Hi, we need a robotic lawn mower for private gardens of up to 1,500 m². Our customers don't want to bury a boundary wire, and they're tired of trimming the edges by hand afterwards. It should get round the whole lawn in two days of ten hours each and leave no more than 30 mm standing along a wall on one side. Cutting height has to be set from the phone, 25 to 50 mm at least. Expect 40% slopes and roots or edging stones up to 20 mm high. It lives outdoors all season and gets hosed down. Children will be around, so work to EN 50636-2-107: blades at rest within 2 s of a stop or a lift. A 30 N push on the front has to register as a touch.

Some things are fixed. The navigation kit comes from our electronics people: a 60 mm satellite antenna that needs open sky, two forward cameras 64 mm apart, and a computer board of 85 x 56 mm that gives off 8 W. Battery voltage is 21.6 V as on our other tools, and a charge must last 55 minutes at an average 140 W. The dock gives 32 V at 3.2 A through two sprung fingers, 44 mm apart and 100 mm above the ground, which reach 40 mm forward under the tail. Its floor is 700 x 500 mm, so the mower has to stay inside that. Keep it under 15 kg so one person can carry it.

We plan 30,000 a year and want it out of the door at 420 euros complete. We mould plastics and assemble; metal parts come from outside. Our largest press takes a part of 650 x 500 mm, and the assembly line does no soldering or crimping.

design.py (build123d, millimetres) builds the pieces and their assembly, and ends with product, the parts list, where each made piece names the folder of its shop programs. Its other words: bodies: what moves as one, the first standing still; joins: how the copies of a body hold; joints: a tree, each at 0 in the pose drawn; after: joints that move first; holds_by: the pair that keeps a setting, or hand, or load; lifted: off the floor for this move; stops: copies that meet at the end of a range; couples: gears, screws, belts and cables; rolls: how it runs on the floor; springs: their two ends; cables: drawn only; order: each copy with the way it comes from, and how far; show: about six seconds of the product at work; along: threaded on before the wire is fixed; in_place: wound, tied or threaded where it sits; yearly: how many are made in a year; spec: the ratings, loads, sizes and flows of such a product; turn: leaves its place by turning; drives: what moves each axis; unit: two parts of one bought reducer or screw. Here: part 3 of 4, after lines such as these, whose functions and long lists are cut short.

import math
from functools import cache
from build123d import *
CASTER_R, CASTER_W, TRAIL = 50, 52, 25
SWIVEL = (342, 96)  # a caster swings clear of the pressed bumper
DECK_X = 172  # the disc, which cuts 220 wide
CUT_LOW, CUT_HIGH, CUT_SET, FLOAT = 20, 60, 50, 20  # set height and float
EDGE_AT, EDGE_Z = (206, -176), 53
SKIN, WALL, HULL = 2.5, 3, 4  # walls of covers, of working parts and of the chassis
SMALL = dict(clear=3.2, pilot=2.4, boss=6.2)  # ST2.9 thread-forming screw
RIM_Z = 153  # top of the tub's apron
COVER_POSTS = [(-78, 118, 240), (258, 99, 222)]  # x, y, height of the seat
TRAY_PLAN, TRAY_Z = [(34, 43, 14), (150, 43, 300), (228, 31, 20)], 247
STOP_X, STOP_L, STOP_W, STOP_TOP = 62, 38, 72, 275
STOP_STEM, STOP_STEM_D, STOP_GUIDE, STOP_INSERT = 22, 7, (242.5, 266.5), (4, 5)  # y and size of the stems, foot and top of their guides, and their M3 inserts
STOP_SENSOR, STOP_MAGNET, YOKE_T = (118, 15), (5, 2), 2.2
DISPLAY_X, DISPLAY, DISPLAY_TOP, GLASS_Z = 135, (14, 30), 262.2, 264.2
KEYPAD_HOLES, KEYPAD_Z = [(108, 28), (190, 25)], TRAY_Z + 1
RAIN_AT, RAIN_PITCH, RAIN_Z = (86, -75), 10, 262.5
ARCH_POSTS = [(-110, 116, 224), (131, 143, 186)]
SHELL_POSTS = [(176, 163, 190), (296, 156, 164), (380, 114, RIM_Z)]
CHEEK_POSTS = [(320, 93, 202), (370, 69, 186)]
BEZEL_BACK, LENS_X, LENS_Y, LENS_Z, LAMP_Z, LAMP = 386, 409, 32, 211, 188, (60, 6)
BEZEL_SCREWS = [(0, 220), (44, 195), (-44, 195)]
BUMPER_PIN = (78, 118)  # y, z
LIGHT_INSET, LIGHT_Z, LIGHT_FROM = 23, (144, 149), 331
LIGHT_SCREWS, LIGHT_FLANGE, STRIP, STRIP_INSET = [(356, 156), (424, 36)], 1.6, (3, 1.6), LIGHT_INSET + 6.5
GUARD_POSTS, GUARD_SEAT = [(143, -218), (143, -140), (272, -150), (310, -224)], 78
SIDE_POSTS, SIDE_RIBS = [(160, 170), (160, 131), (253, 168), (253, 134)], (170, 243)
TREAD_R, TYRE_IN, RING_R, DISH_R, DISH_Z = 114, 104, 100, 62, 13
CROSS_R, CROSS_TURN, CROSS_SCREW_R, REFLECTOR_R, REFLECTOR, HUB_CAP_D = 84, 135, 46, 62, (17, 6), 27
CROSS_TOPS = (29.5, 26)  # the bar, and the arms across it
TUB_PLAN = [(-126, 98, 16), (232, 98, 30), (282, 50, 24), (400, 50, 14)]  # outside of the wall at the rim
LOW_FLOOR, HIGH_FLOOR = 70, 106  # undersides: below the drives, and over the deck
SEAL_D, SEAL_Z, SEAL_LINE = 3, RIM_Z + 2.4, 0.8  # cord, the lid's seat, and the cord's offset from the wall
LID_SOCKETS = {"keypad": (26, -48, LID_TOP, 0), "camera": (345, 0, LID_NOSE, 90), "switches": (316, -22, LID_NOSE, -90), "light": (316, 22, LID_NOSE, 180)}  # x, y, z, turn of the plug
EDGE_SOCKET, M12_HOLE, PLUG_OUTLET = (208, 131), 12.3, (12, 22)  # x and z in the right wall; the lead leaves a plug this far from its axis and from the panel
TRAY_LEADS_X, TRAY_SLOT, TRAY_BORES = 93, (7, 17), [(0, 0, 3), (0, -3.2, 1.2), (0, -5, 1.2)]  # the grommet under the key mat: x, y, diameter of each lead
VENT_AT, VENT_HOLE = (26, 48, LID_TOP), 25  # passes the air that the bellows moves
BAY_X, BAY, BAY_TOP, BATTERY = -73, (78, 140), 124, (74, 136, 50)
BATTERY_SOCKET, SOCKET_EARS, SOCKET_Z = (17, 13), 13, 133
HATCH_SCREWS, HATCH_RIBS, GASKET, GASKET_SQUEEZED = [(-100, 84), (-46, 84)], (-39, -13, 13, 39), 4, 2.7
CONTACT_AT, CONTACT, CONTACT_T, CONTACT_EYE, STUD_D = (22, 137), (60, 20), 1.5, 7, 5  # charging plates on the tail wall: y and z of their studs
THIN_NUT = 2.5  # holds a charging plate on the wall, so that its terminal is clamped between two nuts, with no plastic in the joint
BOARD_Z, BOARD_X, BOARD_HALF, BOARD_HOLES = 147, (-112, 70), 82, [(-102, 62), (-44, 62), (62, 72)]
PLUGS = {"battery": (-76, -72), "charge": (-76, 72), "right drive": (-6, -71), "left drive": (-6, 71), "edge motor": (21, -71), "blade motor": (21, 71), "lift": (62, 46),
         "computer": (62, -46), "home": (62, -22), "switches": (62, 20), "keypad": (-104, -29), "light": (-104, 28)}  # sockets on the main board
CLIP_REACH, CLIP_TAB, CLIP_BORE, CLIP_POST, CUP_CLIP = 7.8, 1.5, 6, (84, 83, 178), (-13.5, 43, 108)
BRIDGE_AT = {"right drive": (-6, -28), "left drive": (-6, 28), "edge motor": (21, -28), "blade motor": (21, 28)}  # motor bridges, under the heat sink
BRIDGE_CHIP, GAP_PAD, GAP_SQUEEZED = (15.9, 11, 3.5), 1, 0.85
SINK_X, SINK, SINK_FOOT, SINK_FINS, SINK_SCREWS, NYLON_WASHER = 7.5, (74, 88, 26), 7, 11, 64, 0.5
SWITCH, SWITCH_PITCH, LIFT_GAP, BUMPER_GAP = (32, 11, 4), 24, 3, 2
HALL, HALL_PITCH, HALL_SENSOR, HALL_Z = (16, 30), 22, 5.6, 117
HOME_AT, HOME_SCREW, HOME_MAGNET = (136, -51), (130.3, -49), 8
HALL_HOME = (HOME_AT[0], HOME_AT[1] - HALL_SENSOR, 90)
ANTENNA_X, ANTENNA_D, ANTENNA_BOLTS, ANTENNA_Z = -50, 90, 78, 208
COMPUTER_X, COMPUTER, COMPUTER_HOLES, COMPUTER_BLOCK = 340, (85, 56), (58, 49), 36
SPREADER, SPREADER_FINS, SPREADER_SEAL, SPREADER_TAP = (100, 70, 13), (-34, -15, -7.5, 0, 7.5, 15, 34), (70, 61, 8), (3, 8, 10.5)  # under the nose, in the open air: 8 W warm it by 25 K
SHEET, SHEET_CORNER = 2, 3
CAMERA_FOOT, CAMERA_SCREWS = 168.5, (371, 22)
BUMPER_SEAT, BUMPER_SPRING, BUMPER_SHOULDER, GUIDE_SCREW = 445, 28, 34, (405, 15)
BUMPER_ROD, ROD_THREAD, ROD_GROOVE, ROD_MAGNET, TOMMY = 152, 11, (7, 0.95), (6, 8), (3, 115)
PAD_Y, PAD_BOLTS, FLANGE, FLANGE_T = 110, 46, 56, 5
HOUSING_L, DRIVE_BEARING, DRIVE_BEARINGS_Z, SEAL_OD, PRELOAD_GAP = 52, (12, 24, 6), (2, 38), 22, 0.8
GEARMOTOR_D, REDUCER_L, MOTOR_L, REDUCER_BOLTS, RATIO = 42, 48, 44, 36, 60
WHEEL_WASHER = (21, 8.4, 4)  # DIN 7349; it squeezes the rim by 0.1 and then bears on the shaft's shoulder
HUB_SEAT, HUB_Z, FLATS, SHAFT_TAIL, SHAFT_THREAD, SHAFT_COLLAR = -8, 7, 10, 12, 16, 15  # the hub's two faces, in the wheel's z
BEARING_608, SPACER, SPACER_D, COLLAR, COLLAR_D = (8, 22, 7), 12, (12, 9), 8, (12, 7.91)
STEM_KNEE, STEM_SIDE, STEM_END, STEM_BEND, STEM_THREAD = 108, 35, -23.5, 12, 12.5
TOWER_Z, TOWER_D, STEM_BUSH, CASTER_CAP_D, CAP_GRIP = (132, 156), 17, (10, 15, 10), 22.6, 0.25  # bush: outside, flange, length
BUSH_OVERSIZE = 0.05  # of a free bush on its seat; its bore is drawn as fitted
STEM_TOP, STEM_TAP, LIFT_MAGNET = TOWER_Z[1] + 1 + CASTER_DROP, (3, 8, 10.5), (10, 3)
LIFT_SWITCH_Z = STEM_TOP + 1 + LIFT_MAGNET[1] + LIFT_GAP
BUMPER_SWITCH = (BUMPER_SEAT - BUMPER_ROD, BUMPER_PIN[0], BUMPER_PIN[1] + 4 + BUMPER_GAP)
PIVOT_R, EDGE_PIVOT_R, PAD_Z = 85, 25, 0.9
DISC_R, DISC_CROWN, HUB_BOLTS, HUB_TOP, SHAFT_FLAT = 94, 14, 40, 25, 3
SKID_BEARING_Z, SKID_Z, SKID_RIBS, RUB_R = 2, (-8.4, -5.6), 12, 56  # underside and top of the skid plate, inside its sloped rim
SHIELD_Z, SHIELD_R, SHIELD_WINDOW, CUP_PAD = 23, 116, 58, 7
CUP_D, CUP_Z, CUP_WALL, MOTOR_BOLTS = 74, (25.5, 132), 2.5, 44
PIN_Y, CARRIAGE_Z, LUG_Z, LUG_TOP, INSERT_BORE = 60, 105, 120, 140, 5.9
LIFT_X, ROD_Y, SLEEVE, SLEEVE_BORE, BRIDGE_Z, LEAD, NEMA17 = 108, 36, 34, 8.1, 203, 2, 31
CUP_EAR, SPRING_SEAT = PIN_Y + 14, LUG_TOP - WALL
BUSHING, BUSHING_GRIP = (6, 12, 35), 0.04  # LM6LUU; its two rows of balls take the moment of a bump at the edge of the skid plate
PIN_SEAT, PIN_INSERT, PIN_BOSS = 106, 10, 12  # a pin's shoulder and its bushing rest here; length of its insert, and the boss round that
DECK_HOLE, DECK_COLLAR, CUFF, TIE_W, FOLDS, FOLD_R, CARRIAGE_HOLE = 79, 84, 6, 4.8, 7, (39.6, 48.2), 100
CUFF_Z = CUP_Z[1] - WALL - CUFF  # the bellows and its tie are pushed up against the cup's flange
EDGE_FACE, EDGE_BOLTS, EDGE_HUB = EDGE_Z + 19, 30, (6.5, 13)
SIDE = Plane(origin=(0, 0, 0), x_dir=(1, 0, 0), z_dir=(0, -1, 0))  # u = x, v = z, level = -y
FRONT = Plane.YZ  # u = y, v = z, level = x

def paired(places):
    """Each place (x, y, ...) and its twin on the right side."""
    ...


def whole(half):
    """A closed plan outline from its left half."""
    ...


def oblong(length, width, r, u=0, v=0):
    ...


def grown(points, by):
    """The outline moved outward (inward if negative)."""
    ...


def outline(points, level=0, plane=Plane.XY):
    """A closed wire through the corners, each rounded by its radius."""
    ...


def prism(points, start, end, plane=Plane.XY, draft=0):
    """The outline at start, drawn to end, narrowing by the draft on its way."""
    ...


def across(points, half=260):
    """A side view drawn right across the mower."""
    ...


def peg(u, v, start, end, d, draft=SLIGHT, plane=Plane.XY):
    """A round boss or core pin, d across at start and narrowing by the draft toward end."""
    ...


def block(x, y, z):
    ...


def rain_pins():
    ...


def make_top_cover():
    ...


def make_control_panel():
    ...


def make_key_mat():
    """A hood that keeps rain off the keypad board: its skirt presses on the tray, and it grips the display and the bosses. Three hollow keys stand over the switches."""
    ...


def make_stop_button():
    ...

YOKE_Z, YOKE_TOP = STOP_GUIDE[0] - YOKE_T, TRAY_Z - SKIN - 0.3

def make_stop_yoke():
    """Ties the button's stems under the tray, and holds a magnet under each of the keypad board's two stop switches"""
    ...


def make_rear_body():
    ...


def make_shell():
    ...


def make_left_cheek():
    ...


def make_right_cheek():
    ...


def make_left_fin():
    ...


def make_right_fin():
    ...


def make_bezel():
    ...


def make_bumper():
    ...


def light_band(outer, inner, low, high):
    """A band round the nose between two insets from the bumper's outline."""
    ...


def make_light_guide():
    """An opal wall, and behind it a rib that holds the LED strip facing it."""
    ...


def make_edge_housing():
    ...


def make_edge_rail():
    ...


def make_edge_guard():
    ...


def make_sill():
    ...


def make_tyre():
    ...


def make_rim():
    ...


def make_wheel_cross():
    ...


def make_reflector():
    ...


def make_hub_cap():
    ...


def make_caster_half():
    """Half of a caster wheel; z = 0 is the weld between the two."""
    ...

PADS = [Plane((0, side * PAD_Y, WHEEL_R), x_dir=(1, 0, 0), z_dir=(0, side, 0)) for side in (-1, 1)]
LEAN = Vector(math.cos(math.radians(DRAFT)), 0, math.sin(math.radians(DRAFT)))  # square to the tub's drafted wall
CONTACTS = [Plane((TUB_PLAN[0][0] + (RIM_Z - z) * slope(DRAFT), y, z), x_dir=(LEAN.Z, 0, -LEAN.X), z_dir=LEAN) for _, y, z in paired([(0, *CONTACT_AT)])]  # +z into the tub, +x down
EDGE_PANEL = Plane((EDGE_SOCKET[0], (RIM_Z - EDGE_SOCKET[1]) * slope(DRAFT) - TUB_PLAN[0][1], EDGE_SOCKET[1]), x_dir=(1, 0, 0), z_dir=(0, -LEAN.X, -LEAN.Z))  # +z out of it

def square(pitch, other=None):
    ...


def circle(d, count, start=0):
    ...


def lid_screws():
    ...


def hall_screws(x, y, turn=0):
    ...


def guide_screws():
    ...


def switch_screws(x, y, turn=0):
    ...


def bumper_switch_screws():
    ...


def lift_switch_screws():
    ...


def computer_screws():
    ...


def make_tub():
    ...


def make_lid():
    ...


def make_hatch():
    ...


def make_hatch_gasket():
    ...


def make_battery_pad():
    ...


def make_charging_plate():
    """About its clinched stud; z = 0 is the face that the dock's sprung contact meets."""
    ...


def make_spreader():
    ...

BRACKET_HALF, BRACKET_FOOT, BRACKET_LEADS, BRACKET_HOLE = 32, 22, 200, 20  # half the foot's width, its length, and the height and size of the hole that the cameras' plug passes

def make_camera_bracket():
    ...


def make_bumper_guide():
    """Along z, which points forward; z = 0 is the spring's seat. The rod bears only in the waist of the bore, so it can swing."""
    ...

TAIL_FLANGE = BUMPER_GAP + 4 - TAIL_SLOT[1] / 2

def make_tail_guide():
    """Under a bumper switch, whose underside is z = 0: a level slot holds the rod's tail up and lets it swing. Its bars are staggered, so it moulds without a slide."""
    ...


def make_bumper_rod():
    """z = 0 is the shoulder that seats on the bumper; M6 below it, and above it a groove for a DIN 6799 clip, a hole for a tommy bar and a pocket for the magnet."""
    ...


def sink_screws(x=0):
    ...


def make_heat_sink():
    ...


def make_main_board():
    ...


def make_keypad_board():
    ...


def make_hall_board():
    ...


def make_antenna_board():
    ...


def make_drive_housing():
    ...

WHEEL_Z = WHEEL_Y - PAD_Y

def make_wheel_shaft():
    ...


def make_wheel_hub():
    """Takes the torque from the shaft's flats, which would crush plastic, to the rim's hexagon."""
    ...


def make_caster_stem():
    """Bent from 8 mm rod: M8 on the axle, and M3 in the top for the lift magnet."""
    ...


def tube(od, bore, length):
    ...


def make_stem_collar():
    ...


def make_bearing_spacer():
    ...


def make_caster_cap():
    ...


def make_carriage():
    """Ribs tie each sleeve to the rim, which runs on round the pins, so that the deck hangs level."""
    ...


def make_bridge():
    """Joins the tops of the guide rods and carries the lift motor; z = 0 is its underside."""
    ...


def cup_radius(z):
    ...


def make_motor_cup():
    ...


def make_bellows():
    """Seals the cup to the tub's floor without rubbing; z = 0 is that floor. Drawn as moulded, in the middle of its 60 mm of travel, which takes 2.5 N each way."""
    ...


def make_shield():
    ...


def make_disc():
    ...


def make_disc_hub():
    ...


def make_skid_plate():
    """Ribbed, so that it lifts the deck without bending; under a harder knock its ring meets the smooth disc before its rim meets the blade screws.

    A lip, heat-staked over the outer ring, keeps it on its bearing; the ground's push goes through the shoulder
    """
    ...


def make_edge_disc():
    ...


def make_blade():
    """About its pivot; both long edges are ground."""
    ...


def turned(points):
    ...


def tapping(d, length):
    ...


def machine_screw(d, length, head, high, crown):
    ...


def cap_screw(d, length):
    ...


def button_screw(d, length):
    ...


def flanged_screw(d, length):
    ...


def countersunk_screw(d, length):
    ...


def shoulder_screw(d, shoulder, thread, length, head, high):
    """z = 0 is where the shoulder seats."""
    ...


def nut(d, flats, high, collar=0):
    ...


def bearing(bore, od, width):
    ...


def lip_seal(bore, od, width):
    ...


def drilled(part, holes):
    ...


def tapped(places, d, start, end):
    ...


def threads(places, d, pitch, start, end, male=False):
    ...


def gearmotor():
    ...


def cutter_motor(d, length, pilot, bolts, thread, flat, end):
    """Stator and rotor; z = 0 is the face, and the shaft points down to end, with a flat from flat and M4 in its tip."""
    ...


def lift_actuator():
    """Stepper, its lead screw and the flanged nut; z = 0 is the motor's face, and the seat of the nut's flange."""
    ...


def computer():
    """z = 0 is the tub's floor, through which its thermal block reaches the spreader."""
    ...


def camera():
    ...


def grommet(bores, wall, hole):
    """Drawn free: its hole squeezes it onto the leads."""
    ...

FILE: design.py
def slot_grommet():
    plan = oblong(*TRAY_SLOT, 3.4)
    body = prism(grown(plan, 1.6), 0, 1.6) + prism(grown(plan, 0.5), 0, -SKIN) + prism(grown(plan, 1.1), -SKIN, -SKIN - 2, draft=35)
    return drilled(body, [peg(x, y, 2, -SKIN - 3, d, 0) for x, y, d in TRAY_BORES])


def cable_clip():
    """About its screw; the lead runs along x."""
    r = CLIP_BORE / 2 + 1
    body = prism(oblong(6, CLIP_REACH + 3, 0, 0, (CLIP_REACH - 3) / 2), 0, CLIP_TAB) + peg(CLIP_REACH, r, -3, 3, 2 * r, 0, FRONT)
    return drilled(body, [peg(0, 0, 0, CLIP_TAB, SMALL["clear"], 0), peg(CLIP_REACH, r, -3, 3, CLIP_BORE, 0, FRONT)])


def cable_tie(r):
    return tube(2 * r + 2.4, 2 * r, TIE_W) + block((r + 0.6, r + 5), (-3.5, 3.5), (0, TIE_W))


def hall_switch():
    """z = 0 is its sensing face; the element lies between the screws, 1.5 inside."""
    return drilled(prism(oblong(*SWITCH[:2], 2), 0, SWITCH[2]), [peg(u, v, 0, SWITCH[2], SMALL["clear"], 0) for u, v in switch_screws(0, 0)])


def wave_washer():
    """Drawn 0.2 higher than its gap."""
    crest = PRELOAD_GAP + 0.2 - 0.25
    wave = [(6 * k, crest * (k % 2) - 0.1) for k in range(-2, 3)]
    return tube(23.6, 20.8, 3).translate((0, 0, -1)) & across([*((u, v, 0) for u, v in wave), *((u, v + 0.25, 0) for u, v in wave[::-1])], 15)


def light_strip():
    (wide, thick), low = STRIP, LIGHT_Z[0] + 0.3
    return light_band(STRIP_INSET - thick, STRIP_INSET, low, low + wide) - block((0, LIGHT_FROM + 6), (-250, 250), (low - 1, low + wide + 1))


def ring_terminal(bore, od, t, barrel):
    """About its stud; the crimp barrel points along x."""
    body = peg(0, 0, 0, t, od, 0) + block((0, od), (-barrel / 4, barrel / 4), (0, t)) + peg(0, barrel / 2, 0.8 * od, 1.5 * od, barrel, 0, FRONT)
    return drilled(body, [peg(0, 0, 0, t, bore, 0)])


def e_clip():
    return drilled(tube(14, ROD_GROOVE[0], 0.9), [block((-2.92, 2.92), (0, 8), (0, 1))])


def battery():
    return prism(oblong(*BATTERY[:2], 4), 0, BATTERY[2]) + prism(grown(oblong(*BATTERY_SOCKET, 2), -1.5), BATTERY[2], BATTERY[2] + 10)


def battery_socket():
    """z = 0 is the underside of its ears."""
    body = prism(oblong(*BATTERY_SOCKET, 1), -8.5, 5) + prism(oblong(2 * SOCKET_EARS + 8, BATTERY_SOCKET[1], 3), 0, 2)
    return drilled(body, [prism(grown(oblong(*BATTERY_SOCKET, 2), -1.4), -8.5, -1.5), *(peg(x, 0, 0, 2, SMALL["clear"], 0) for x in (SOCKET_EARS, -SOCKET_EARS))])


def connector():
    """Panel socket, which goes in from behind, and angled plug, both M12 x 1; z = 0 is the panel's outer face, and the lead leaves along -y."""
    reach, high = PLUG_OUTLET
    socket = turned([(0, 11), (6, 11), (6, -HULL), (9, -HULL), (9, -HULL - 3), (5.5, -HULL - 3), (5.5, -HULL - 7), (0, -HULL - 7)])
    plug = turned([(6, 3.5), (7.5, 3.5), (7.5, 16), (5.5, 16), (5.5, high + 5, 2), (0, high + 5), (0, 11), (6, 11)]) + peg(0, high, 0, reach, 8, 0, SIDE)
    return socket, plug


def seal_cord(plan, d, level):
    path = outline(plan, level)
    with BuildPart() as cord:
        with BuildSketch(Plane(path @ 0, z_dir=path % 0)):
            Circle(d / 2)
        sweep(path=path)
    return cord.part


# Coil springs: wire, outside diameter, active coils, free and fitted length. The deck weighs 14 N; its springs leave 7 to bring it down.
SPRINGS = {"float": (1.1, 18.6, 15, 50, SPRING_SEAT - CARRIAGE_Z - WALL), "bumper": (1.2, 16, 4, 33, BUMPER_SPRING), "stop": (0.9, 14.4, 8, 40, STOP_TOP - 2.2 - TRAY_Z)}


def coil(wire, outer, coils, free, fitted):
    return tube(outer, outer - 2 * wire, fitted)


def make_float_spring():
    return coil(*SPRINGS["float"])


def make_bumper_spring():
    return coil(*SPRINGS["bumper"])


def make_stop_spring():
    return coil(*SPRINGS["stop"])


# ---------------------------------------------------------------- places
UNDER = Rot(180, 0, 0)  # a screw that goes in from below
FORWARD, REARWARD = (Plane((0, 0, 0), x_dir=(0, way, 0), z_dir=(way, 0, 0)).location for way in (1, -1))
DRIVES = [pad.location for pad in PADS]  # right, left
SHAFTS = [drive * Rot(0, 0, side * CROSS_TURN) for drive, side in zip(DRIVES, (1, -1))]
WHEELS = [shaft * Pos(0, 0, WHEEL_Z) for shaft in SHAFTS]
SWIVELS = [Pos(SWIVEL[0], side * SWIVEL[1], 0) for side in (-1, 1)]
CASTERS = [swivel * Pos(-TRAIL, 0, CASTER_R) * Rot(90, 0, 0) for swivel in SWIVELS]  # +z toward the axle's nut
DECK, EDGE = Pos(DECK_X, 0, CUT_SET), Pos(*EDGE_AT, EDGE_Z)
PIVOTS = [hub * Rot(0, 0, 120 * k) * Pos(r, 0, 0) for hub, r in ((DECK, PIVOT_R), (EDGE, EDGE_PIVOT_R)) for k in range(3)]
LIFT = Pos(LIFT_X, 0, BRIDGE_Z)
CARRIAGE = Pos(0, 0, CUT_SET)
BUMPER_PINS = [Pos(BUMPER_SEAT, side * BUMPER_PIN[0], BUMPER_PIN[1]) for side in (1, -1)]
HOME_BOARD = Pos(*HALL_HOME[:2], HALL_Z) * Rot(0, 0, HALL_HOME[2])
LIFT_SWITCHES = [swivel * Pos(0, 0, LIFT_SWITCH_Z) * Rot(0, 0, 90) for swivel in SWIVELS]
TAIL_GUIDES = [Pos(*at) for at in paired([BUMPER_SWITCH])]
PANELS = {**{name: Pos(x, y, z) * Rot(0, 0, turn) for name, (x, y, z, turn) in LID_SOCKETS.items()}, "edge": EDGE_PANEL.location * Rot(0, 0, 90)}
CASTER_BEARINGS = [[caster * Pos(0, 0, z) for z in (-SPACER / 2 - BEARING_608[2], SPACER / 2)] for caster in CASTERS]
CASTER_STACK = 2 * BEARING_608[2] + SPACER
MOTOR_FACE, EDGE_MOTOR_FACE = CUP_Z[0] + WALL, EDGE_FACE - EDGE_Z
BLADE_MOTOR_L, EDGE_MOTOR_L = 62, 36
BLADE_SHAFT_END, EDGE_SHAFT_END = SKID_BEARING_Z + 0.3 - MOTOR_FACE, EDGE_HUB[0] - 2.2 - EDGE_MOTOR_FACE
CLIPS = [*(Pos(x, y, z) * Rot(0, 0, 180 * (y > 0)) for x, y, z in paired([CLIP_POST])), DECK * Pos(*CUP_CLIP[:2], CUP_Z[1]) * Rot(0, 0, CUP_CLIP[2])]
STUD_TERMINALS = [wall.location * Pos(0, 0, HULL + THIN_NUT) * Rot(0, 0, 180) for wall in CONTACTS]
RAIN_TERMINALS = [Pos(x, y, RAIN_Z - SKIN) * UNDER * Rot(0, 0, -90) for x, y in rain_pins()]
ROD_L, FLOOR = BRIDGE_Z - HIGH_FLOOR - HULL, HIGH_FLOOR + HULL

if __name__ == "__main__":
    here = Pos(0, 0, 0)
    tyre, rim, wheel_cross, reflector, hub_cap = make_tyre(), make_rim(), make_wheel_cross(), make_reflector(), make_hub_cap()
    housing, shaft, stem, collar, spacer = make_drive_housing(), make_wheel_shaft(), make_caster_stem(), make_stem_collar(), make_bearing_spacer()
    caster_half, caster_cap, blade, plate, tail_guide = make_caster_half(), make_caster_cap(), make_blade(), make_charging_plate(), make_tail_guide()
    guide, float_spring, bumper_spring, stop_spring = make_bumper_guide(), make_float_spring(), make_bumper_spring(), make_stop_spring()
    reducer, reducer_output, drive_stator, drive_rotor = gearmotor()
    blade_stator, blade_rotor = cutter_motor(57, BLADE_MOTOR_L, 22, MOTOR_BOLTS, 4, HUB_TOP - MOTOR_FACE, BLADE_SHAFT_END)
    edge_stator, edge_rotor = cutter_motor(42, EDGE_MOTOR_L, 16, EDGE_BOLTS, 3, EDGE_HUB[1] - EDGE_MOTOR_FACE, EDGE_SHAFT_END)
    lift_motor, lift_screw, lift_nut = lift_actuator()
    (drive_inner, drive_outer), (inner_608, outer_608) = bearing(*DRIVE_BEARING), bearing(*BEARING_608)
    shaft_seal, o_ring, lock_nut = lip_seal(DRIVE_BEARING[0], SEAL_OD, 5), Torus(24, 1), nut(8, 13, 6.8, 2.4)
    washer_3, wide_washer, washer_4, washer_8 = tube(9, 3.2, 0.8), tube(12, 3.2, 1), tube(12, 4.3, 1), tube(*WHEEL_WASHER)
    insert_3, insert_4, insert_5, insert_6 = (turned([(d / 2, 0), (d / 2 + 0.5, 0), (d / 2 + 0.5, -length), (d / 2, -length)]) for d, length in ((3, STOP_INSERT[1]), (4, 6), (5, PIN_INSERT), (6, 12)))
    nut_3, nut_5, nut_12, (socket, plug), switch = nut(3, 5.5, 2.4), nut(5, 8, 4.7, 1.5), nut(12, 17, 3), connector(), hall_switch()
    blade_screw, float_pin = shoulder_screw(5.5, PAD_Z, 4, 6, 8.5, 2.4), shoulder_screw(6, BUSHING[2] + FLOAT, 5, 9.5, 10, 4.5)
    bumper_rod, wheel_hub, clip = make_bumper_rod(), make_wheel_hub(), cable_clip()
    rod = drilled(turned([(0, 0), (3.5, 0), (4, 0.5), (4, ROD_L - 0.5), (3.5, ROD_L), (0, ROD_L)]), tapped([(0, 0)], 4, 0, 12) + tapped([(0, 0)], 4, ROD_L, ROD_L - 12))
    lens, window = camera(), peg(0, 0, 0, 1.2, 18, 0)
    bush = turned([(4.03, 1), (STEM_BUSH[1] / 2, 1), (STEM_BUSH[1] / 2, 0), *(((STEM_BUSH[0] + BUSH_OVERSIZE) / 2, z) for z in (0, 1 - STEM_BUSH[2])), (4.03, 1 - STEM_BUSH[2])])
    ring_magnet = turned([(1.7, 0), (LIFT_MAGNET[0] / 2, 0), (LIFT_MAGNET[0] / 2, LIFT_MAGNET[1]), (3.36, LIFT_MAGNET[1]), (1.7, LIFT_MAGNET[1] - 1.66)])
    lamp = prism(oblong(*LAMP, 2), 0, SKIN + 0.8) + prism(oblong(LAMP[0] + 6, LAMP[1] + 4, 2), 0, -4)
    antenna = turned([(0, 0), (30, 0), (30, 6), (22, 6), (22, 12), (0, 12)])
    chip, gap_pad, nylon_washer = prism(oblong(*BRIDGE_CHIP[:2], 0), 0, BRIDGE_CHIP[2]), prism(oblong(*BRIDGE_CHIP[:2], 1), 0, GAP_PAD), tube(7, 3.2, NYLON_WASHER)
    assembly = Compound(children=[
        here * make_tub(),  # Tub-1
        here * make_lid(),  # Lid-1
        here * seal_cord(grown(whole(TUB_PLAN), SEAL_LINE), SEAL_D, RIM_Z + SEAL_D / 2),  # Rim seal-1
        *[Pos(x, y, SEAL_Z + HULL) * tapping(4.2, 16) for x, y in lid_screws()],  # Lid screw
        *[PANELS[name] * socket for name in LID_SOCKETS],  # Lid socket
        *[at * nut_12 for at in PANELS.values()],  # Socket nut
        *[PANELS[name] * plug for name in LID_SOCKETS],  # Lid plug
        Pos(*VENT_AT) * grommet([], HULL, VENT_HOLE),  # Vent-1
        here * make_top_cover(),  # Top cover-1

        here * make_rear_body(),  # Rear body-1
        here * make_shell(),  # Shell-1
        *[Pos(x, y, z - HULL) * UNDER * tapping(4.2, 16) for x, y, z in paired(ARCH_POSTS + SHELL_POSTS + COVER_POSTS)],  # Body screw
        here * make_left_cheek(),  # Left cheek-1
        here * make_right_cheek(),  # Right cheek-1
        here * make_left_fin(),  # Left fin-1
        here * make_right_fin(),  # Right fin-1
        *[Pos(x, y, z + 2.58) * tapping(2.9, 9.5) for x, y, z in paired(CHEEK_POSTS)],  # Cheek screw
        here * make_control_panel(),  # Control panel-1
        here * make_key_mat(),  # Key mat-1
        Pos(0, 0, KEYPAD_Z) * make_keypad_board(),  # Keypad board-1
        Pos(DISPLAY_X, 0, KEYPAD_Z + 1.6) * prism(oblong(*DISPLAY, 0), 0, DISPLAY_TOP - KEYPAD_Z - 1.6),  # Display-1
        Pos(DISPLAY_X, 0, GLASS_Z) * prism(grown(oblong(*DISPLAY, 0.1), 1), 0, 1.1),  # Display glass-1
        *[Pos(x, y, TRAY_Z - SKIN - NYLON_WASHER) * UNDER * tapping(2.9, 13) for x, y in paired(KEYPAD_HOLES)],  # Keypad screw
        *[Pos(x, y, TRAY_Z - SKIN - NYLON_WASHER) * nylon_washer for x, y in paired(KEYPAD_HOLES)],  # Keypad seal
        here * make_stop_button(),  # Stop button-1
        *[Pos(x, y, TRAY_Z) * stop_spring for x, y in paired([(STOP_X, STOP_STEM)])],  # Stop spring
        here * make_stop_yoke(),  # Stop yoke-1
        *[Pos(x, y, YOKE_TOP - STOP_MAGNET[1]) * peg(0, 0, 0, STOP_MAGNET[1], STOP_MAGNET[0], 0) for x, y in paired([STOP_SENSOR])],  # Stop magnet
        *[Pos(x, y, STOP_GUIDE[0]) * UNDER * insert_3 for x, y in paired([(STOP_X, STOP_STEM)])],  # Stop insert
        *[Pos(x, y, YOKE_Z) * UNDER * button_screw(3, 6) for x, y in paired([(STOP_X, STOP_STEM)])],  # Stop screw
        *[Pos(x, y, RAIN_Z) * button_screw(3, 8) for x, y in rain_pins()],  # Rain electrode
        *[at * ring_terminal(3.2, 6, 0.5, 2.4) for at in RAIN_TERMINALS],  # Electrode terminal
        *[at * Pos(0, 0, 0.5) * nut_3 for at in RAIN_TERMINALS],  # Electrode nut
        here * make_bezel(),  # Camera bezel-1
        here * make_camera_bracket(),  # Camera bracket-1
        Pos(BEZEL_BACK - SHEET, 0, BRACKET_LEADS) * REARWARD * grommet([(0, 0, 6)], SHEET, BRACKET_HOLE),  # Bracket grommet-1
        Pos(TRAY_LEADS_X, 0, TRAY_Z) * slot_grommet(),  # Tray grommet-1
        *[Pos(BEZEL_BACK, y, LENS_Z) * FORWARD * lens for y in (LENS_Y, -LENS_Y)],  # Camera
        *[Pos(BEZEL_BACK - SHEET, y, LENS_Z + z) * REARWARD * machine_screw(2, 6, 4, 1.6, 0.45) for y in (LENS_Y, -LENS_Y) for z in (6, -6)],  # Camera screw
        *[Pos(LENS_X, y, LENS_Z) * FORWARD * window for y in (LENS_Y, -LENS_Y)],  # Camera window
        Pos(LENS_X - SKIN, 0, LAMP_Z) * FORWARD * lamp,  # Lamp-1
        *[Pos(BEZEL_BACK - SHEET, y, z) * REARWARD * tapping(2.9, 13) for y, z in BEZEL_SCREWS],  # Bezel screw
        *[Pos(x, y, CAMERA_FOOT + SHEET) * tapping(2.9, 9.5) for x, y in paired([CAMERA_SCREWS])],  # Bracket screw
        here * make_light_guide(),  # Light guide-1
        *[Pos(x, y, LIGHT_Z[1] - 2.4) * UNDER * tapping(2.9, 9.5) for x, y in paired(LIGHT_SCREWS)],  # Light screw
        here * light_strip(),  # Light strip-1
        here * make_bumper(),  # Bumper-1
        *[pin * REARWARD * insert_6 for pin in BUMPER_PINS],  # Bumper insert
        *[pin * REARWARD * bumper_rod for pin in BUMPER_PINS],  # Bumper rod
        *[pin * REARWARD * Pos(0, 0, BUMPER_SHOULDER) * e_clip() for pin in BUMPER_PINS],  # Rod clip
        *[pin * REARWARD * bumper_spring for pin in BUMPER_PINS],  # Bumper spring
        *[pin * Pos(-BUMPER_SPRING, 0, 0) * FORWARD * guide for pin in BUMPER_PINS],  # Bumper guide
        *[Pos(x, y, BUMPER_PIN[1] - 1.5) * UNDER * tapping(4.2, 16) for x, y in guide_screws()],  # Guide screw
        *[pin * REARWARD * Pos(0, 0, BUMPER_ROD - ROD_MAGNET[1]) * peg(0, 0, 0, ROD_MAGNET[1], ROD_MAGNET[0], 0) for pin in BUMPER_PINS],  # Bumper magnet
        *[at * tail_guide for at in TAIL_GUIDES],  # Tail guide
        *[at * Rot(0, 0, 90) * switch for at in TAIL_GUIDES],  # Bumper switch
        *[at * switch for at in LIFT_SWITCHES],  # Lift switch
        *[Pos(x, y, BUMPER_SWITCH[2] - TAIL_FLANGE) * UNDER * tapping(2.9, 13) for x, y in bumper_switch_screws()],  # Tail screw
        *[Pos(x, y, LIFT_SWITCH_Z + SWITCH[2]) * tapping(2.9, 13) for x, y in lift_switch_screws()],  # Switch screw
        here * make_sill(),  # Sill-1
        here * make_edge_housing(),  # Edge housing-1
        here * make_edge_rail(),  # Edge rail-1
        here * make_edge_guard(),  # Edge guard-1
        *[Pos(x, y, RIM_Z - 2 * HULL) * UNDER * tapping(4.2, 13) for x, y in paired(SIDE_POSTS)],  # Side screw
        *[Pos(x, y, GUARD_SEAT - HULL) * UNDER * tapping(4.2, 16) for x, y in GUARD_POSTS],  # Guard screw
        EDGE * Pos(0, 0, EDGE_MOTOR_FACE) * edge_stator,  # Edge motor-1
        EDGE * Pos(0, 0, EDGE_MOTOR_FACE) * edge_rotor,  # Edge rotor-1
        *[EDGE * Pos(x, y, EDGE_MOTOR_FACE - SKIN) * UNDER * button_screw(3, 8) for x, y in circle(EDGE_BOLTS, 4, 45)],  # Edge motor screw
        EDGE * make_edge_disc(),  # Edge disc-1
        PANELS["edge"] * socket,  # Edge socket-1
        PANELS["edge"] * plug,  # Edge plug-1
        *[drive * housing for drive in DRIVES],  # Drive housing
        *[drive * Pos(0, 0, 0.55) * o_ring for drive in DRIVES],  # Drive O ring
        *[drive * Pos(u, v, FLANGE_T) * tapping(4.2, 16) for drive in DRIVES for u, v in square(PAD_BOLTS)],  # Drive screw
        *[drive * reducer for drive in DRIVES],  # Reducer
        *[turn * reducer_output for turn in SHAFTS],  # Reducer output
        *[drive * drive_stator for drive in DRIVES],  # Drive motor
        *[drive * drive_rotor for drive in DRIVES],  # Drive rotor
        *[drive * Pos(u, v, FLANGE_T) * cap_screw(3, 12) for drive in DRIVES for u, v in circle(REDUCER_BOLTS, 4)],  # Reducer screw
        *[drive * Pos(0, 0, z) * drive_inner for drive in DRIVES for z in DRIVE_BEARINGS_Z],  # Drive bearing inner
        *[drive * Pos(0, 0, z) * drive_outer for drive in DRIVES for z in DRIVE_BEARINGS_Z],  # Drive bearing outer
        *[drive * Pos(0, 0, DRIVE_BEARINGS_Z[1] + DRIVE_BEARING[2]) * wave_washer() for drive in DRIVES],  # Wave washer
        *[drive * Pos(0, 0, HOUSING_L - 5) * shaft_seal for drive in DRIVES],  # Shaft seal
        *[turn * shaft for turn in SHAFTS],  # Wheel shaft
        *[wheel * Pos(0, 0, HUB_SEAT) * wheel_hub for wheel in WHEELS],  # Wheel hub
        *[wheel * rim for wheel in WHEELS],  # Rim
        *[wheel * tyre for wheel in WHEELS],  # Tyre
        *[wheel * wheel_cross for wheel in WHEELS],  # Wheel cross
        *[wheel * Pos(u, v, DISH_Z - WALL) * UNDER * tapping(2.9, 13) for wheel in WHEELS for u, v in circle(2 * CROSS_SCREW_R, 4)],  # Cross screw
        *[wheel * Pos(u, 0, CROSS_TOPS[0] - 0.7) * reflector for wheel in WHEELS for u in (REFLECTOR_R, -REFLECTOR_R)],  # Reflector
        *[wheel * Pos(0, 0, HUB_Z) * washer_8 for wheel in WHEELS],  # Wheel washer
        *[wheel * Pos(0, 0, HUB_Z + WHEEL_WASHER[2]) * lock_nut for wheel in WHEELS],  # Wheel nut
        *[wheel * Pos(0, 0, CROSS_TOPS[0]) * hub_cap for wheel in WHEELS],  # Hub cap
        *[swivel * stem for swivel in SWIVELS],  # Caster stem
        *[at * inner_608 for places in CASTER_BEARINGS for at in places],  # Caster bearing inner
        *[at * outer_608 for places in CASTER_BEARINGS for at in places],  # Caster bearing outer
        *[at * Pos(0, 0, -COLLAR) * collar for swivel, places in zip(SWIVELS, CASTER_BEARINGS) for at in (swivel * Pos(0, 0, TOWER_Z[0] - 1), places[0])],  # Stem collar
        *[at * Pos(0, 0, BEARING_608[2]) * spacer for at, _ in CASTER_BEARINGS],  # Bearing spacer
        *[at * Pos(0, 0, CASTER_STACK) * lock_nut for at, _ in CASTER_BEARINGS],  # Caster nut
        *[caster * Pos(0, 0, CASTER_W / 2) * caster_cap for caster in CASTERS],  # Caster cap
        *[swivel * at * bush for swivel in SWIVELS for at in (Pos(0, 0, TOWER_Z[0]) * UNDER, Pos(0, 0, TOWER_Z[1]))],  # Stem bush
        *[swivel * Pos(0, 0, STEM_TOP) * wide_washer for swivel in SWIVELS],  # Stem washer
        *[swivel * Pos(0, 0, STEM_TOP + 1) * ring_magnet for swivel in SWIVELS],  # Lift magnet
        *[swivel * Pos(0, 0, STEM_TOP + 1.02 + LIFT_MAGNET[1]) * countersunk_screw(3, 10) for swivel in SWIVELS],  # Stem screw
        *[caster * turn * caster_half for caster in CASTERS for turn in (UNDER, here)],  # Caster half
        *[Pos(LIFT_X, y, FLOOR) * rod for y in (ROD_Y, -ROD_Y)],  # Guide rod
        *[Pos(LIFT_X, y, HIGH_FLOOR + 0.02) * UNDER * countersunk_screw(4, 12) for y in (ROD_Y, -ROD_Y)],  # Rod foot screw
        LIFT * make_bridge(),  # Bridge-1
        *[LIFT * Pos(0, y, WALL) * button_screw(4, 10) for y in (ROD_Y, -ROD_Y)],  # Rod screw
        LIFT * Pos(0, 0, WALL) * lift_motor,  # Lift motor-1
        LIFT * Pos(0, 0, WALL) * lift_screw,  # Lead screw-1
        *[LIFT * Pos(x, y, 0) * UNDER * button_screw(3, 6) for x, y in square(NEMA17)],  # Lift motor screw
        CARRIAGE * make_carriage(),  # Carriage-1
        CARRIAGE * Pos(LIFT_X, 0, CARRIAGE_Z + WALL) * lift_nut,  # Lead nut-1
        *[CARRIAGE * Pos(LIFT_X + x, y, CARRIAGE_Z) * UNDER * cap_screw(3, 6) for x, y in circle(16, 2, 90)],  # Nut screw
        CARRIAGE * Pos(*HOME_AT, CARRIAGE_Z + 1) * peg(0, 0, 0, HOME_MAGNET, 6, 0),  # Home magnet-1
        CARRIAGE * Pos(*HOME_SCREW, CARRIAGE_Z + 1 + HOME_MAGNET) * washer_3,  # Magnet washer-1
        CARRIAGE * Pos(*HOME_SCREW, CARRIAGE_Z + 1.8 + HOME_MAGNET) * tapping(2.9, 9.5),  # Magnet screw-1
        *[DECK * Pos(0, y, PIN_SEAT) * insert_5 for y in (PIN_Y, -PIN_Y)],  # Pin insert
        *[DECK * Pos(0, y, PIN_SEAT) * float_pin for y in (PIN_Y, -PIN_Y)],  # Float pin
        *[DECK * Pos(0, y, CARRIAGE_Z + WALL) * float_spring for y in (PIN_Y, -PIN_Y)],  # Float spring
        Pos(DECK_X, 0, FLOOR) * make_bellows(),  # Bellows-1
        Pos(DECK_X, 0, FLOOR + 0.6) * cable_tie(DECK_COLLAR / 2 + 0.8),  # Floor tie-1
        DECK * Pos(0, 0, CUFF_Z + CUFF - TIE_W) * cable_tie(cup_radius(CUFF_Z) + 0.8),  # Cup tie-1
        DECK * make_motor_cup(),  # Motor cup-1
        *[DECK * Pos(0, y, PIN_SEAT) * tube(BUSHING[1], BUSHING[0] + 0.04, BUSHING[2]) for y in (PIN_Y, -PIN_Y)],  # Float bushing
        DECK * Pos(0, 0, MOTOR_FACE - 0.4) * Torus(26.75, 0.75),  # Motor O ring-1
        *[at * clip for at in CLIPS],  # Cable clip
        *[at * Pos(0, 0, CLIP_TAB) * tapping(2.9, 9.5) for at in CLIPS[:2]],  # Clip screw
        CLIPS[2] * Pos(0, 0, CLIP_TAB) * button_screw(3, 6),  # Cup screw-1
        DECK * Pos(0, 0, MOTOR_FACE) * blade_stator,  # Blade motor-1
        DECK * Pos(0, 0, MOTOR_FACE) * blade_rotor,  # Blade rotor-1
        DECK * make_shield(),  # Shield-1
        *[DECK * Pos(x, y, SHIELD_Z) * UNDER * flanged_screw(4, 12) for x, y in circle(MOTOR_BOLTS, 4, 45)],  # Shield screw
        DECK * make_disc_hub(),  # Disc hub-1
        DECK * make_disc(),  # Disc-1
        *[DECK * Pos(x, y, DISC_CROWN - WALL) * UNDER * button_screw(4, 8) for x, y in circle(HUB_BOLTS, 3, 60)],  # Hub screw
        DECK * Pos(0, 0, SKID_BEARING_Z) * inner_608,  # Skid bearing inner-1
        DECK * Pos(0, 0, SKID_BEARING_Z) * outer_608,  # Skid bearing outer-1
        DECK * make_skid_plate(),  # Skid plate-1
        *[at * UNDER * washer_4 for at in (DECK * Pos(0, 0, SKID_BEARING_Z), EDGE * Pos(0, 0, EDGE_HUB[0] - 2.5))],  # Shaft washer
        *[at * UNDER * button_screw(4, 8) for at in (DECK * Pos(0, 0, SKID_BEARING_Z - 1), EDGE * Pos(0, 0, EDGE_HUB[0] - 3.5))],  # Shaft screw
        *[pivot * blade for pivot in PIVOTS],  # Blade
        *[pivot * Pos(0, 0, PAD_Z) * UNDER * insert_4 for pivot in PIVOTS],  # Blade insert
        *[pivot * Pos(0, 0, PAD_Z) * UNDER * blade_screw for pivot in PIVOTS],  # Blade screw
        Pos(BAY_X, 0, LOW_FLOOR + 1) * battery(),  # Battery-1
        Pos(BAY_X, 0, SOCKET_Z) * battery_socket(),  # Battery socket-1
        *[Pos(BAY_X + x, 0, SOCKET_Z + 2) * tapping(2.9, 9.5) for x in (SOCKET_EARS, -SOCKET_EARS)],  # Socket screw
        *[Pos(BAY_X, y, LOW_FLOOR + 1 + BATTERY[2]) * make_battery_pad() for y in (40, -40)],  # Battery pad
        here * make_hatch(),  # Hatch-1
        Pos(BAY_X, 0, LOW_FLOOR - GASKET_SQUEEZED) * make_hatch_gasket(),  # Hatch gasket-1
        *[Pos(x, y, LOW_FLOOR - GASKET_SQUEEZED - HULL) * UNDER * tapping(4.2, 16) for x, y in paired(HATCH_SCREWS)],  # Hatch screw
        *[wall.location * Pos(0, 0, -CONTACT_T) * plate for wall in CONTACTS],  # Charging plate
        *[wall.location * Pos(0, 0, -CONTACT_T) * turned([(0, 0), (2.5, 0), (2.5, 15.4), (1.9, 16), (0, 16)]) for wall in CONTACTS],  # Charging stud
        *[wall.location * Pos(0, 0, 0.4) * Torus(3.25, 0.75) for wall in CONTACTS],  # Stud seal
        *[wall.location * Pos(0, 0, HULL) * nut(STUD_D, 8, THIN_NUT) for wall in CONTACTS],  # Plate nut
        *[at * ring_terminal(5.3, 10, 0.8, 4) for at in STUD_TERMINALS],  # Stud terminal
        *[at * Pos(0, 0, 0.8) * nut_5 for at in STUD_TERMINALS],  # Stud nut
        Pos(0, 0, BOARD_Z) * make_main_board(),  # Main board-1
        *[Pos(x, y, BOARD_Z + 1.6) * tapping(2.9, 9.5) for x, y in paired(BOARD_HOLES)],  # Board screw
        *[Pos(x, y, BOARD_Z + 1.6) * chip for x, y in BRIDGE_AT.values()],  # Motor bridge
        *[Pos(x, y, BOARD_Z + 1.6 + BRIDGE_CHIP[2]) * gap_pad for x, y in BRIDGE_AT.values()],  # Gap pad
        *[Pos(x, y, BOARD_Z + 1.6) * nylon_washer for x, y in sink_screws(SINK_X)],  # Sink washer
        Pos(SINK_X, 0, BOARD_Z + 1.6 + NYLON_WASHER) * make_heat_sink(),  # Heat sink-1
        *[Pos(x, y, BOARD_Z) * UNDER * button_screw(3, 8) for x, y in sink_screws(SINK_X)],  # Sink screw
        HOME_BOARD * make_hall_board(),  # Hall board-1
        *[HOME_BOARD * Pos(x, y, 1.6) * tapping(2.9, 9.5) for x, y in hall_screws(0, 0)],  # Hall screw
        Pos(COMPUTER_X, 0, HIGH_FLOOR) * make_spreader(),  # Heat spreader-1
        here * seal_cord(oblong(*SPREADER_SEAL, COMPUTER_X), 2, HIGH_FLOOR + 0.55),  # Spreader seal-1
        Pos(COMPUTER_X, 0, HIGH_FLOOR) * prism(oblong(COMPUTER_BLOCK, COMPUTER_BLOCK, 2), 0, GAP_PAD),  # Computer pad-1
        Pos(COMPUTER_X, 0, FLOOR) * computer(),  # Vision computer-1
        *[Pos(x, y, FLOOR + 5.6) * cap_screw(3, 16) for x, y in computer_screws()],  # Computer screw
        Pos(ANTENNA_X, 0, ANTENNA_Z) * make_antenna_board(),  # Antenna board-1
        Pos(ANTENNA_X, 0, ANTENNA_Z + 1.6) * antenna,  # Antenna-1
        *[Pos(ANTENNA_X + x, y, ANTENNA_Z) * UNDER * tapping(2.9, 9.5) for x, y in circle(ANTENNA_BOLTS, 3)],  # Antenna screw
    ])


# ---------------------------------------------------------------- the product
UP, DOWN, AHEAD, BACK, LEFT, RIGHT = [0, 0, 1], [0, 0, -1], [1, 0, 0], [-1, 0, 0], [0, 1, 0], [0, -1, 0]
TAIL_IN, TAIL_OUT = list(LEAN), list(-LEAN)
SIDES = [(1, "right", RIGHT, LEFT), (2, "left", LEFT, RIGHT)]  # copy number, name, outboard, inboard


def copies(name, first, last=None):
    """Copies 1 to first, or first to last."""
    return [f"{name}-{k}" for k in (range(first, last + 1) if last else range(1, first + 1))]


def share(name, n, each):
    """The n-th lot of that many copies."""
    return copies(name, each * (n - 1) + 1, each * n)


def made(folder, material, finish, **more):
    return {"folder": folder, "material": material, "finish": finish, **more}


def unit(name, material, finish, grams, **more):
    return {"bought": name, "material": material, "finish": finish, "grams": grams, **more}


def put(what, way=None, travel=40):
    return {"put": [what] if isinstance(what, str) else what, **({"from": way, "travel": travel} if way else {})}


def group(name, *steps):
    return {"group": name, "steps": list(steps)}


def rings(name, n):
    return [f"{name} inner-{n}", f"{name} outer-{n}"]


def spot(place):
    return [round(v, 2) for v in place.position]


def drive_steps(n, side, out, inward):
    return [group(f"{side} spindle", put(f"Wheel shaft-{n}"), put(rings("Drive bearing", 2 * n - 1), inward), put(rings("Drive bearing", 2 * n), out, 70)),
            group(f"{side} drive", put(f"Drive housing-{n}"), put(f"Wave washer-{n}", inward, 60), put(f"@{side} spindle", inward, 110), put([f"{name}-{n}" for name in ("Reducer", "Reducer output", "Drive motor", "Drive rotor")], inward),
                  put(share("Reducer screw", n, 4), out, 60), put(f"Shaft seal-{n}", out, 60), put(f"Drive O ring-{n}", inward, 110)),
            put(f"@{side} drive", out, 130), put(share("Drive screw", n, 4), out, 60)]


def caster_steps(n, side):
    return [put(f"Stem bush-{2 * n - 1}", DOWN), put(f"Stem bush-{2 * n}", UP),
            group(f"{side} caster wheel", put(f"Caster half-{2 * n - 1}"), put(f"Caster half-{2 * n}", RIGHT), put(rings("Caster bearing", 2 * n - 1), LEFT),
                  put(f"Bearing spacer-{n}", RIGHT), put(rings("Caster bearing", 2 * n), RIGHT)),
            group(f"{side} caster", put(f"Caster stem-{n}"), put(f"Stem collar-{2 * n - 1}", UP, 60), put(f"Stem collar-{2 * n}", RIGHT, 60),
                  put(f"@{side} caster wheel", RIGHT, 60), put(f"Caster nut-{n}", RIGHT), put(f"Caster cap-{n}", RIGHT, 20)),
            put(f"@{side} caster", DOWN, 70), *(put(f"{name}-{n}", UP) for name in ("Stem washer", "Lift magnet", "Stem screw"))]


def wheel_steps(n, side, out, inward):
    return [group(f"{side} wheel", put(f"Rim-{n}"), put(f"Tyre-{n}", out, 60), put(f"Wheel cross-{n}", out), put(share("Cross screw", n, 4), inward, 50), put(share("Reflector", n, 2), out, 10)),
            put(f"Wheel hub-{n}", out), put(f"@{side} wheel", out, 70), put(f"Wheel washer-{n}", out), put(f"Wheel nut-{n}", out), put(f"Hub cap-{n}", out, 20)]


def lead(d, *points, finish="black rubber"):
    """A cable through points (x, y, z) of the frame, or (x, y, z, body)."""
    spots = [Vector(*p[:3]) for p in points]
    ways = [((spots[min(k + 1, len(spots) - 1)] - p).normalized() if k + 1 < len(spots) else Vector()) + ((p - spots[k - 1]).normalized() if k else Vector()) for k, p in enumerate(spots)]
    return {"d": d, "finish": finish, "through": [[p[3] if len(p) > 3 else "frame", list(p[:3]), [round(v, 3) for v in way.normalized()]] for p, way in zip(points, ways)]}


def into(plug):
    """The last points of a lead that comes down into a socket of the main board."""
    return (*PLUGS[plug], BOARD_Z + 15), (*PLUGS[plug], BOARD_Z + 2)


def outlet(name, side=0, up=0):
    """The last points of a lead that runs into an M12 plug."""
    reach, high = PLUG_OUTLET
    return [spot(PANELS[name] * Pos(side, -reach - out, high + up)) for out in (6, 0)]


def pigtail(name):
    """The first points of the lead on the back of an M12 socket."""
    return [spot(PANELS[name] * Pos(0, 0, -HULL - z)) for z in (6, 11)]


def clipped(k, way, *body):
    """Points through a cable clip, along its x or against it."""
    return [(*spot(CLIPS[k] * Pos(way * u, CLIP_REACH, CLIP_BORE / 2 + 1)), *body) for u in (-4, 4)]


def screw(name, d, pitch, length, start=0):
    return unit(name, "stainless steel", STEEL, round(0.008 * d * d * (length + 2), 1), threads=threads(AXIS, d, pitch, -start, -length, True))


GEARMOTOR = "brushless motor 42 mm, 24 V 30 W, Hall sensors, with planetary gearbox 60:1 and flatted hollow output"
BLADE_MOTOR, EDGE_MOTOR = "sealed brushless motor 57 mm, 24 V 80 W, Hall sensors", "sealed brushless motor 42 mm, 24 V 40 W, Hall sensors"
ACTUATOR = "NEMA 17 stepper 0.13 N m 1 A with lead screw Tr8x2 and flanged nut"
GREY, DARK, BLACK, RED, STEEL = "#55565b plastic", "#323336 plastic", "#0e0e10 plastic", "#e2452f plastic", "stainless steel"
SCREWS = {"TAPPING 4.2x16": ["Lid screw", "Body screw", "Guide screw", "Guard screw", "Drive screw", "Hatch screw"], "TAPPING 4.2x13": ["Side screw"],
          "TAPPING 2.9x9.5": ["Cheek screw", "Bracket screw", "Light screw", "Board screw", "Hall screw", "Antenna screw", "Clip screw", "Magnet screw", "Socket screw"],
          "TAPPING 2.9x13": ["Keypad screw", "Bezel screw", "Cross screw", "Tail screw", "Switch screw"], "ISO4762 M3x16": ["Computer screw"], "ISO7045 M2x6": ["Camera screw"],
          "ISO7380 M3x8": ["Rain electrode", "Sink screw"], "ISO7380 M3x6": ["Lift motor screw", "Cup screw", "Stop screw"], "ISO7380 M4x10": ["Rod screw"],
          "ISO4762 M3x6": ["Nut screw"], "ISO4032 M3": ["Electrode nut"], "ISO4035 M5": ["Plate nut"], "ISO7040 M5": ["Stud nut"], "ISO7040 M8": ["Wheel nut", "Caster nut"],
          "DIN6799 7": ["Rod clip"], "STUD M5x16": ["Charging stud"]}
STANDARD = {"NYLON M3": ["Sink washer", "Keypad seal"], "ORING 5x1.5": ["Stud seal"], "INSERT M3x5": ["Stop insert"], "INSERT M4x6": ["Blade insert"], "INSERT M5x10": ["Pin insert"], "INSERT M6x12": ["Bumper insert"], "MAGNET 5x2": ["Stop magnet"],
            "MAGNET 6x8": ["Home magnet", "Bumper magnet"], "ORING 52x1.5": ["Motor O ring"], "ORING 46x2": ["Drive O ring"]}
BEARINGS = {"Drive bearing": ("6901-2RS, 12 x 24 x 6", 3, 8), "Caster bearing": ("608-2RS, 8 x 22 x 7", 3, 9), "Skid bearing": ("608-2RS, 8 x 22 x 7", 3, 9)}  # type, grams of each ring
AXIS = [(0, 0)]
M12_SOCKET = dict(threads=threads(AXIS, 12, 1, 0, 11, True))
M12_PLUG = dict(threads=threads(AXIS, 12, 1, 3.5, 11))

product = {
    "name": "Roborock RockMow S1 robotic lawn mower with edge cutter",
    "yearly": 30000,
    "pieces": {
        "Top cover": made("top_cover", "ASA", "#66676c plastic"),
        "Rear body": made("rear_body", "ASA", GREY),
        "Shell": made("shell", "ASA", "#c4c4c8 paint"),
        "Left cheek": made("left_cheek", "PC-ABS", BLACK),
        "Right cheek": made("right_cheek", "PC-ABS", BLACK),
        "Left fin": made("left_fin", "ABS", "chrome"),
        "Right fin": made("right_fin", "ABS", "chrome"),
        "Camera bezel": made("bezel", "PC-ABS", BLACK),
        "Camera bracket": made("camera_bracket", "aluminium 5052-H32", "aluminium"),
        "Control panel": made("control_panel", "PC", BLACK),
        "Key mat": made("key_mat", "silicone", "#8a8b90 plastic"),
        "Stop button": made("stop_button", "acetal (POM)", RED),  # UV-stabilised; it slides dry in the cover's guides
        "Stop yoke": made("stop_yoke", "ASA", BLACK),
        "Light guide": made("light_guide", "PC", "#ececf0 plastic"),
        "Bumper": made("bumper", "ASA", DARK),
        "Bumper guide": made("bumper_guide", "acetal (POM)", BLACK),
        "Tail guide": made("tail_guide", "acetal (POM)", BLACK),
        "Bumper rod": made("bumper_rod", "stainless steel 303", STEEL, threads=threads(AXIS, 6, 1, -2, -ROD_THREAD, True)),  # fitted with thread locker
        "Sill": made("sill", "ASA", DARK),
        "Edge housing": made("edge_housing", "ASA", "#3e3f42 plastic"),
        "Edge rail": made("edge_rail", "ASA", RED),
        "Edge guard": made("edge_guard", "PA6-GF30", "#77787c plastic"),
        "Edge disc": made("edge_disc", "PA6-GF30", BLACK),
        "Tyre": made("tyre", "rubber NR", "black rubber"),
        "Rim": made("rim", "PP-GF30", "#bebec2 plastic"),
        "Wheel cross": made("wheel_cross", "ASA", "#27282a plastic"),
        "Reflector": made("reflector", "acrylic", RED),
        "Hub cap": made("hub_cap", "TPE", BLACK),
        "Caster half": made("caster_half", "PP", DARK),
        "Caster cap": made("caster_cap", "TPE", DARK),
        "Caster stem": made("caster_stem", "stainless steel 304", STEEL, threads=[
            {"male": False, "d": 3, "pitch": 0.5, "from": [0, 0, STEM_TOP], "to": [0, 0, STEM_TOP - STEM_TAP[1]]},
            {"male": True, "d": 8, "pitch": 1.25, "from": [-TRAIL, STEM_END, CASTER_R], "to": [-TRAIL, STEM_END + STEM_THREAD, CASTER_R]}]),
        "Stem collar": made("stem_collar", "sintered stainless steel", STEEL),
        "Bearing spacer": made("bearing_spacer", "stainless steel 304", STEEL),
        "Tub": made("tub", "PP-GF30", "#1b1b1d plastic"),
        "Lid": made("lid", "PP-GF30", "#1b1b1d plastic"),
        "Hatch": made("hatch", "PP-GF30", "#1b1b1d plastic"),
        "Hatch gasket": made("hatch_gasket", "foam", "dark grey foam"),  # closed-cell EPDM
        "Battery pad": made("battery_pad", "foam", "dark grey foam"),
        "Charging plate": made("charging_plate", "brass C260", "nickel"),
        "Heat spreader": made("spreader", "aluminium 6063-T6", "aluminium"),
        "Heat sink": made("heat_sink", "aluminium 6063-T6", "aluminium"),
        "Drive housing": made("drive_housing", "aluminium A380", "aluminium"),
        "Wheel shaft": made("wheel_shaft", "stainless steel 303", STEEL),
        "Wheel hub": made("wheel_hub", "sintered stainless steel", STEEL),
        "Carriage": made("carriage", "acetal (POM)", "white plastic"),
        "Bridge": made("bridge", "PA6-GF30", BLACK),
        "Motor cup": made("motor_cup", "aluminium A380", "aluminium"),
        "Bellows": made("bellows", "silicone", "black rubber"),  # 40 Shore A
        "Shield": made("shield", "PP", "#1b1b1d plastic"),
        "Disc": made("disc", "PA6-GF30", BLACK),
        "Disc hub": made("disc_hub", "aluminium A380", "aluminium"),
        "Skid plate": made("skid_plate", "PP-GF30", GREY, set=True),
        "Blade": made("blade", "stainless steel 420", STEEL),
        "Float spring": made("float_spring", "stainless steel 304", STEEL),
        "Bumper spring": made("bumper_spring", "stainless steel 304", STEEL),
        "Stop spring": made("stop_spring", "stainless steel 304", STEEL),
        "Main board": made("main_board", "FR4", "green"),
        "Keypad board": made("keypad_board", "FR4", "green"),
        "Hall board": made("hall_board", "FR4", "green"),
        "Antenna board": made("antenna_board", "FR4", "green"),
        **{name: {"bought": size, "finish": STEEL} for size, names in SCREWS.items() for name in names},
        **{name: {"bought": size} for size, names in STANDARD.items() for name in names},
        **{f"{name} {ring}": unit(f"sealed ball bearing {size}", "bearing steel", "steel", g) for name, (size, *grams) in BEARINGS.items() for ring, g in zip(("inner", "outer"), grams)},
        "Reducer": unit(GEARMOTOR, "steel", "blackened steel", 290, threads=threads(circle(REDUCER_BOLTS, 4), 3, 0.5, 0, -8)),
        "Reducer output": unit(GEARMOTOR, "steel", "steel", 170),
        "Drive motor": unit(GEARMOTOR, "steel", "zinc steel", 280),
        "Drive rotor": unit(GEARMOTOR, "steel", "steel", 80),
        "Blade motor": unit(BLADE_MOTOR, "steel", "zinc steel", 500, threads=threads(circle(MOTOR_BOLTS, 4, 45), 4, 0.7, 0, 8)),

        "Blade rotor": unit(BLADE_MOTOR, "steel", STEEL, 220, threads=threads(AXIS, 4, 0.7, BLADE_SHAFT_END, BLADE_SHAFT_END + 10)),
        "Edge motor": unit(EDGE_MOTOR, "steel", "blackened steel", 210, threads=threads(circle(EDGE_BOLTS, 4, 45), 3, 0.5, 0, 8)),
        "Edge rotor": unit(EDGE_MOTOR, "steel", STEEL, 70, threads=threads(AXIS, 4, 0.7, EDGE_SHAFT_END, EDGE_SHAFT_END + 10)),
        "Lift motor": unit(ACTUATOR, "steel", "blackened steel", 120, threads=threads(square(NEMA17), 3, 0.5, 0, 4.5)),
        "Lead screw": unit(ACTUATOR, "stainless steel", STEEL, 60),
        "Lead nut": unit(ACTUATOR, "brass", "brass", 13, threads=threads(circle(16, 2, 90), 3, 0.5, 0, 4)),
        "Guide rod": unit(f"ground stainless shaft 8 h6 x {ROD_L}, both ends tapped M4", "stainless steel", STEEL, 35, threads=threads(AXIS, 4, 0.7, 0, 12) + threads(AXIS, 4, 0.7, ROD_L, ROD_L - 12)),
        "Float bushing": unit("linear ball bushing LM6LUU, 6 x 12 x 35", "steel", "steel", 16),
        "Float pin": unit("shoulder screw ISO 7379 6 x 55, hardened and ground, M5 with locking patch", "steel", "blackened steel", 16, threads=threads(AXIS, 5, 0.8, 0, -9.5, True)),
        **{name: screw(f"button screw ISO 7380 M{d}x{length} with locking patch", d, pitch, length)
           for name, d, pitch, length in (("Hub screw", 4, 0.7, 8), ("Shaft screw", 4, 0.7, 8), ("Edge motor screw", 3, 0.5, 8))},
        "Shield screw": screw("flanged button screw ISO 7380-2 M4x12 with locking patch", 4, 0.7, 12),
        "Stem screw": screw("countersunk screw ISO 10642 M3x10 with locking patch", 3, 0.5, 10, 1.9),
        "Reducer screw": screw("self-sealing cap screw M3x12 with locking patch", 3, 0.5, 12),
        "Rod foot screw": screw("self-sealing countersunk screw M4x12", 4, 0.7, 12, 2.5),
        "Blade screw": unit("shoulder screw DIN 923 M4, shoulder 5.5 x 0.9, with locking patch", "stainless steel", STEEL, 2, threads=threads(AXIS, 4, 0.7, 0, -6, True)),
        "Magnet washer": unit("washer ISO 7093 M3", "stainless steel", STEEL, 0.4),
        "Stem washer": unit("wide washer 3.2 x 12 x 1", "stainless steel", STEEL, 0.8),
        "Wave washer": unit("wave spring washer for a 24 mm bearing, 20.8 x 23.6 x 0.25, 1.6 high when free", "spring steel", "steel", 0.2, flexible=True),
        "Stem bush": unit("flanged dry polymer plain bearing 8 x 10 x 10, ISO 3547", "plastic", "#4a4c50 plastic", 0.6),
        "Lift magnet": unit("countersunk ring magnet 10 x 3 for M3, neodymium, epoxy coated", "steel", "nickel", 1.4),
        **{name: unit("sealed Hall-effect sensor in a flange case 32 x 11 x 4, 3.3 V, open drain, on at 18 mT and off at 12", "plastic", BLACK, 3) for name in ("Lift switch", "Bumper switch")},
        "Wheel washer": unit("heavy washer DIN 7349 M8, 8.4 x 21 x 4", "stainless steel", STEEL, 9),
        "Shaft washer": unit("washer ISO 7093 M4", "stainless steel", STEEL, 0.8),
        "Shaft seal": unit("lip seal 12 x 22 x 5 NBR", "rubber", "black rubber", 3),
        **{name: unit("cable tie 4.8 x 300, nylon", "plastic", BLACK, 1.6) for name in ("Floor tie", "Cup tie")},
        "Spreader seal": unit("O-ring 77 x 2 NBR, laid in an oblong groove", "rubber", "black rubber", 1),
        "Rim seal": unit("silicone O-ring cord 3 mm, 60 Shore A, joined to a ring", "silicone", "black rubber", 11),
        "Cable clip": unit("nylon P-clip for a 6 mm cable", "plastic", "white plastic", 0.3),
        "Stud terminal": unit("crimp ring terminal M5", "copper", "zinc steel", 1),
        "Electrode terminal": unit("crimp ring terminal M3", "copper", "zinc steel", 0.3),
        "Battery socket": unit("blind-mate panel socket, six poles, 9 A each", "plastic", BLACK, 5),
        "Edge socket": unit("sealed rear-mount panel socket M12 with O-ring and lead, 3 power and 5 signal contacts", "brass", "nickel", 16, **M12_SOCKET),
        "Lid socket": unit("sealed rear-mount panel socket M12 with O-ring and lead, 12 contacts", "brass", "nickel", 16, **M12_SOCKET),
        "Lid plug": unit("sealed angled plug M12 with coupling ring, 12 contacts", "plastic", BLACK, 14, **M12_PLUG),
        "Socket nut": unit("panel nut M12 x 1", "brass", "nickel", 3, threads=threads(AXIS, 12, 1, 0, 3)),
        "Edge plug": unit("sealed angled plug M12 with coupling ring, 3 power and 5 signal contacts", "plastic", BLACK, 14, **M12_PLUG),
        "Display glass": unit("cover glass 16 x 32 x 1.1", "glass", "clear", 1.4),
        "Bracket grommet": unit("slit cable grommet EPDM for a 20 mm hole in 2 mm sheet, bore 6", "rubber", "black rubber", 2),
        "Tray grommet": unit("slit sealing grommet EPDM for a 7 x 17 slot, bores 3 + 1.2 + 1.2", "rubber", "black rubber", 1),
        "Vent": unit("push-in membrane vent for a 25 mm hole, IP67, 12 l/min at 70 mbar", "rubber", "black rubber", 4),
        "Battery": unit("lithium-ion battery pack 6S2P 21700, 21.6 V 8 Ah, with protection board, 20 A fuse, thermistor and plug", "plastic", "#2a62c8 plastic", 1000),
        "Vision computer": unit("vision computer module 85 x 56, 5 V 8 W, with RTK receiver, inertial sensor, Wi-Fi and Bluetooth", "FR4", "green", 90),
        "Antenna": unit("active multiband GNSS patch antenna 60 mm, 3.3 V", "ceramic", "#d8d4c8 plastic", 110),
        "Camera": unit("sealed camera module 18 x 18 with wide lens, 3.3 V", "plastic", "#6f7278 plastic", 12, threads=threads([(0, 6), (0, -6)], 2, 0.4, 0, 6)),
        "Camera window": unit("cover glass 18 x 1.2", "glass", "clear", 1),
        "Lamp": unit("potted LED lamp bar 60 x 6, 5 V 1 W", "plastic", "#9a9ca2 plastic", 5),
        "Light strip": unit("coated COB LED strip 3 x 1.6, 470 long, self-adhesive, 5 V 2 W", "silicone", "white plastic", 3),
        "Motor bridge": unit("three-phase bridge DRV8332DKD, HSSOP-36, 50 V 8 A, loses 1.5 W", "plastic", BLACK, 1.9),  # on average, at rated current, through its top
        "Gap pad": unit("self-adhesive thermal gap pad 11 x 16 x 1, silicone-free, 3 W/mK", "rubber", "#9fb4c8 plastic", 0.5),
        "Computer pad": unit("self-adhesive thermal gap pad 36 x 36 x 1, silicone-free, 3 W/mK", "rubber", "#9fb4c8 plastic", 3.5),
        "Display": unit("four-digit LED display module with driver, 3.3 V", "plastic", BLACK, 6),
    },
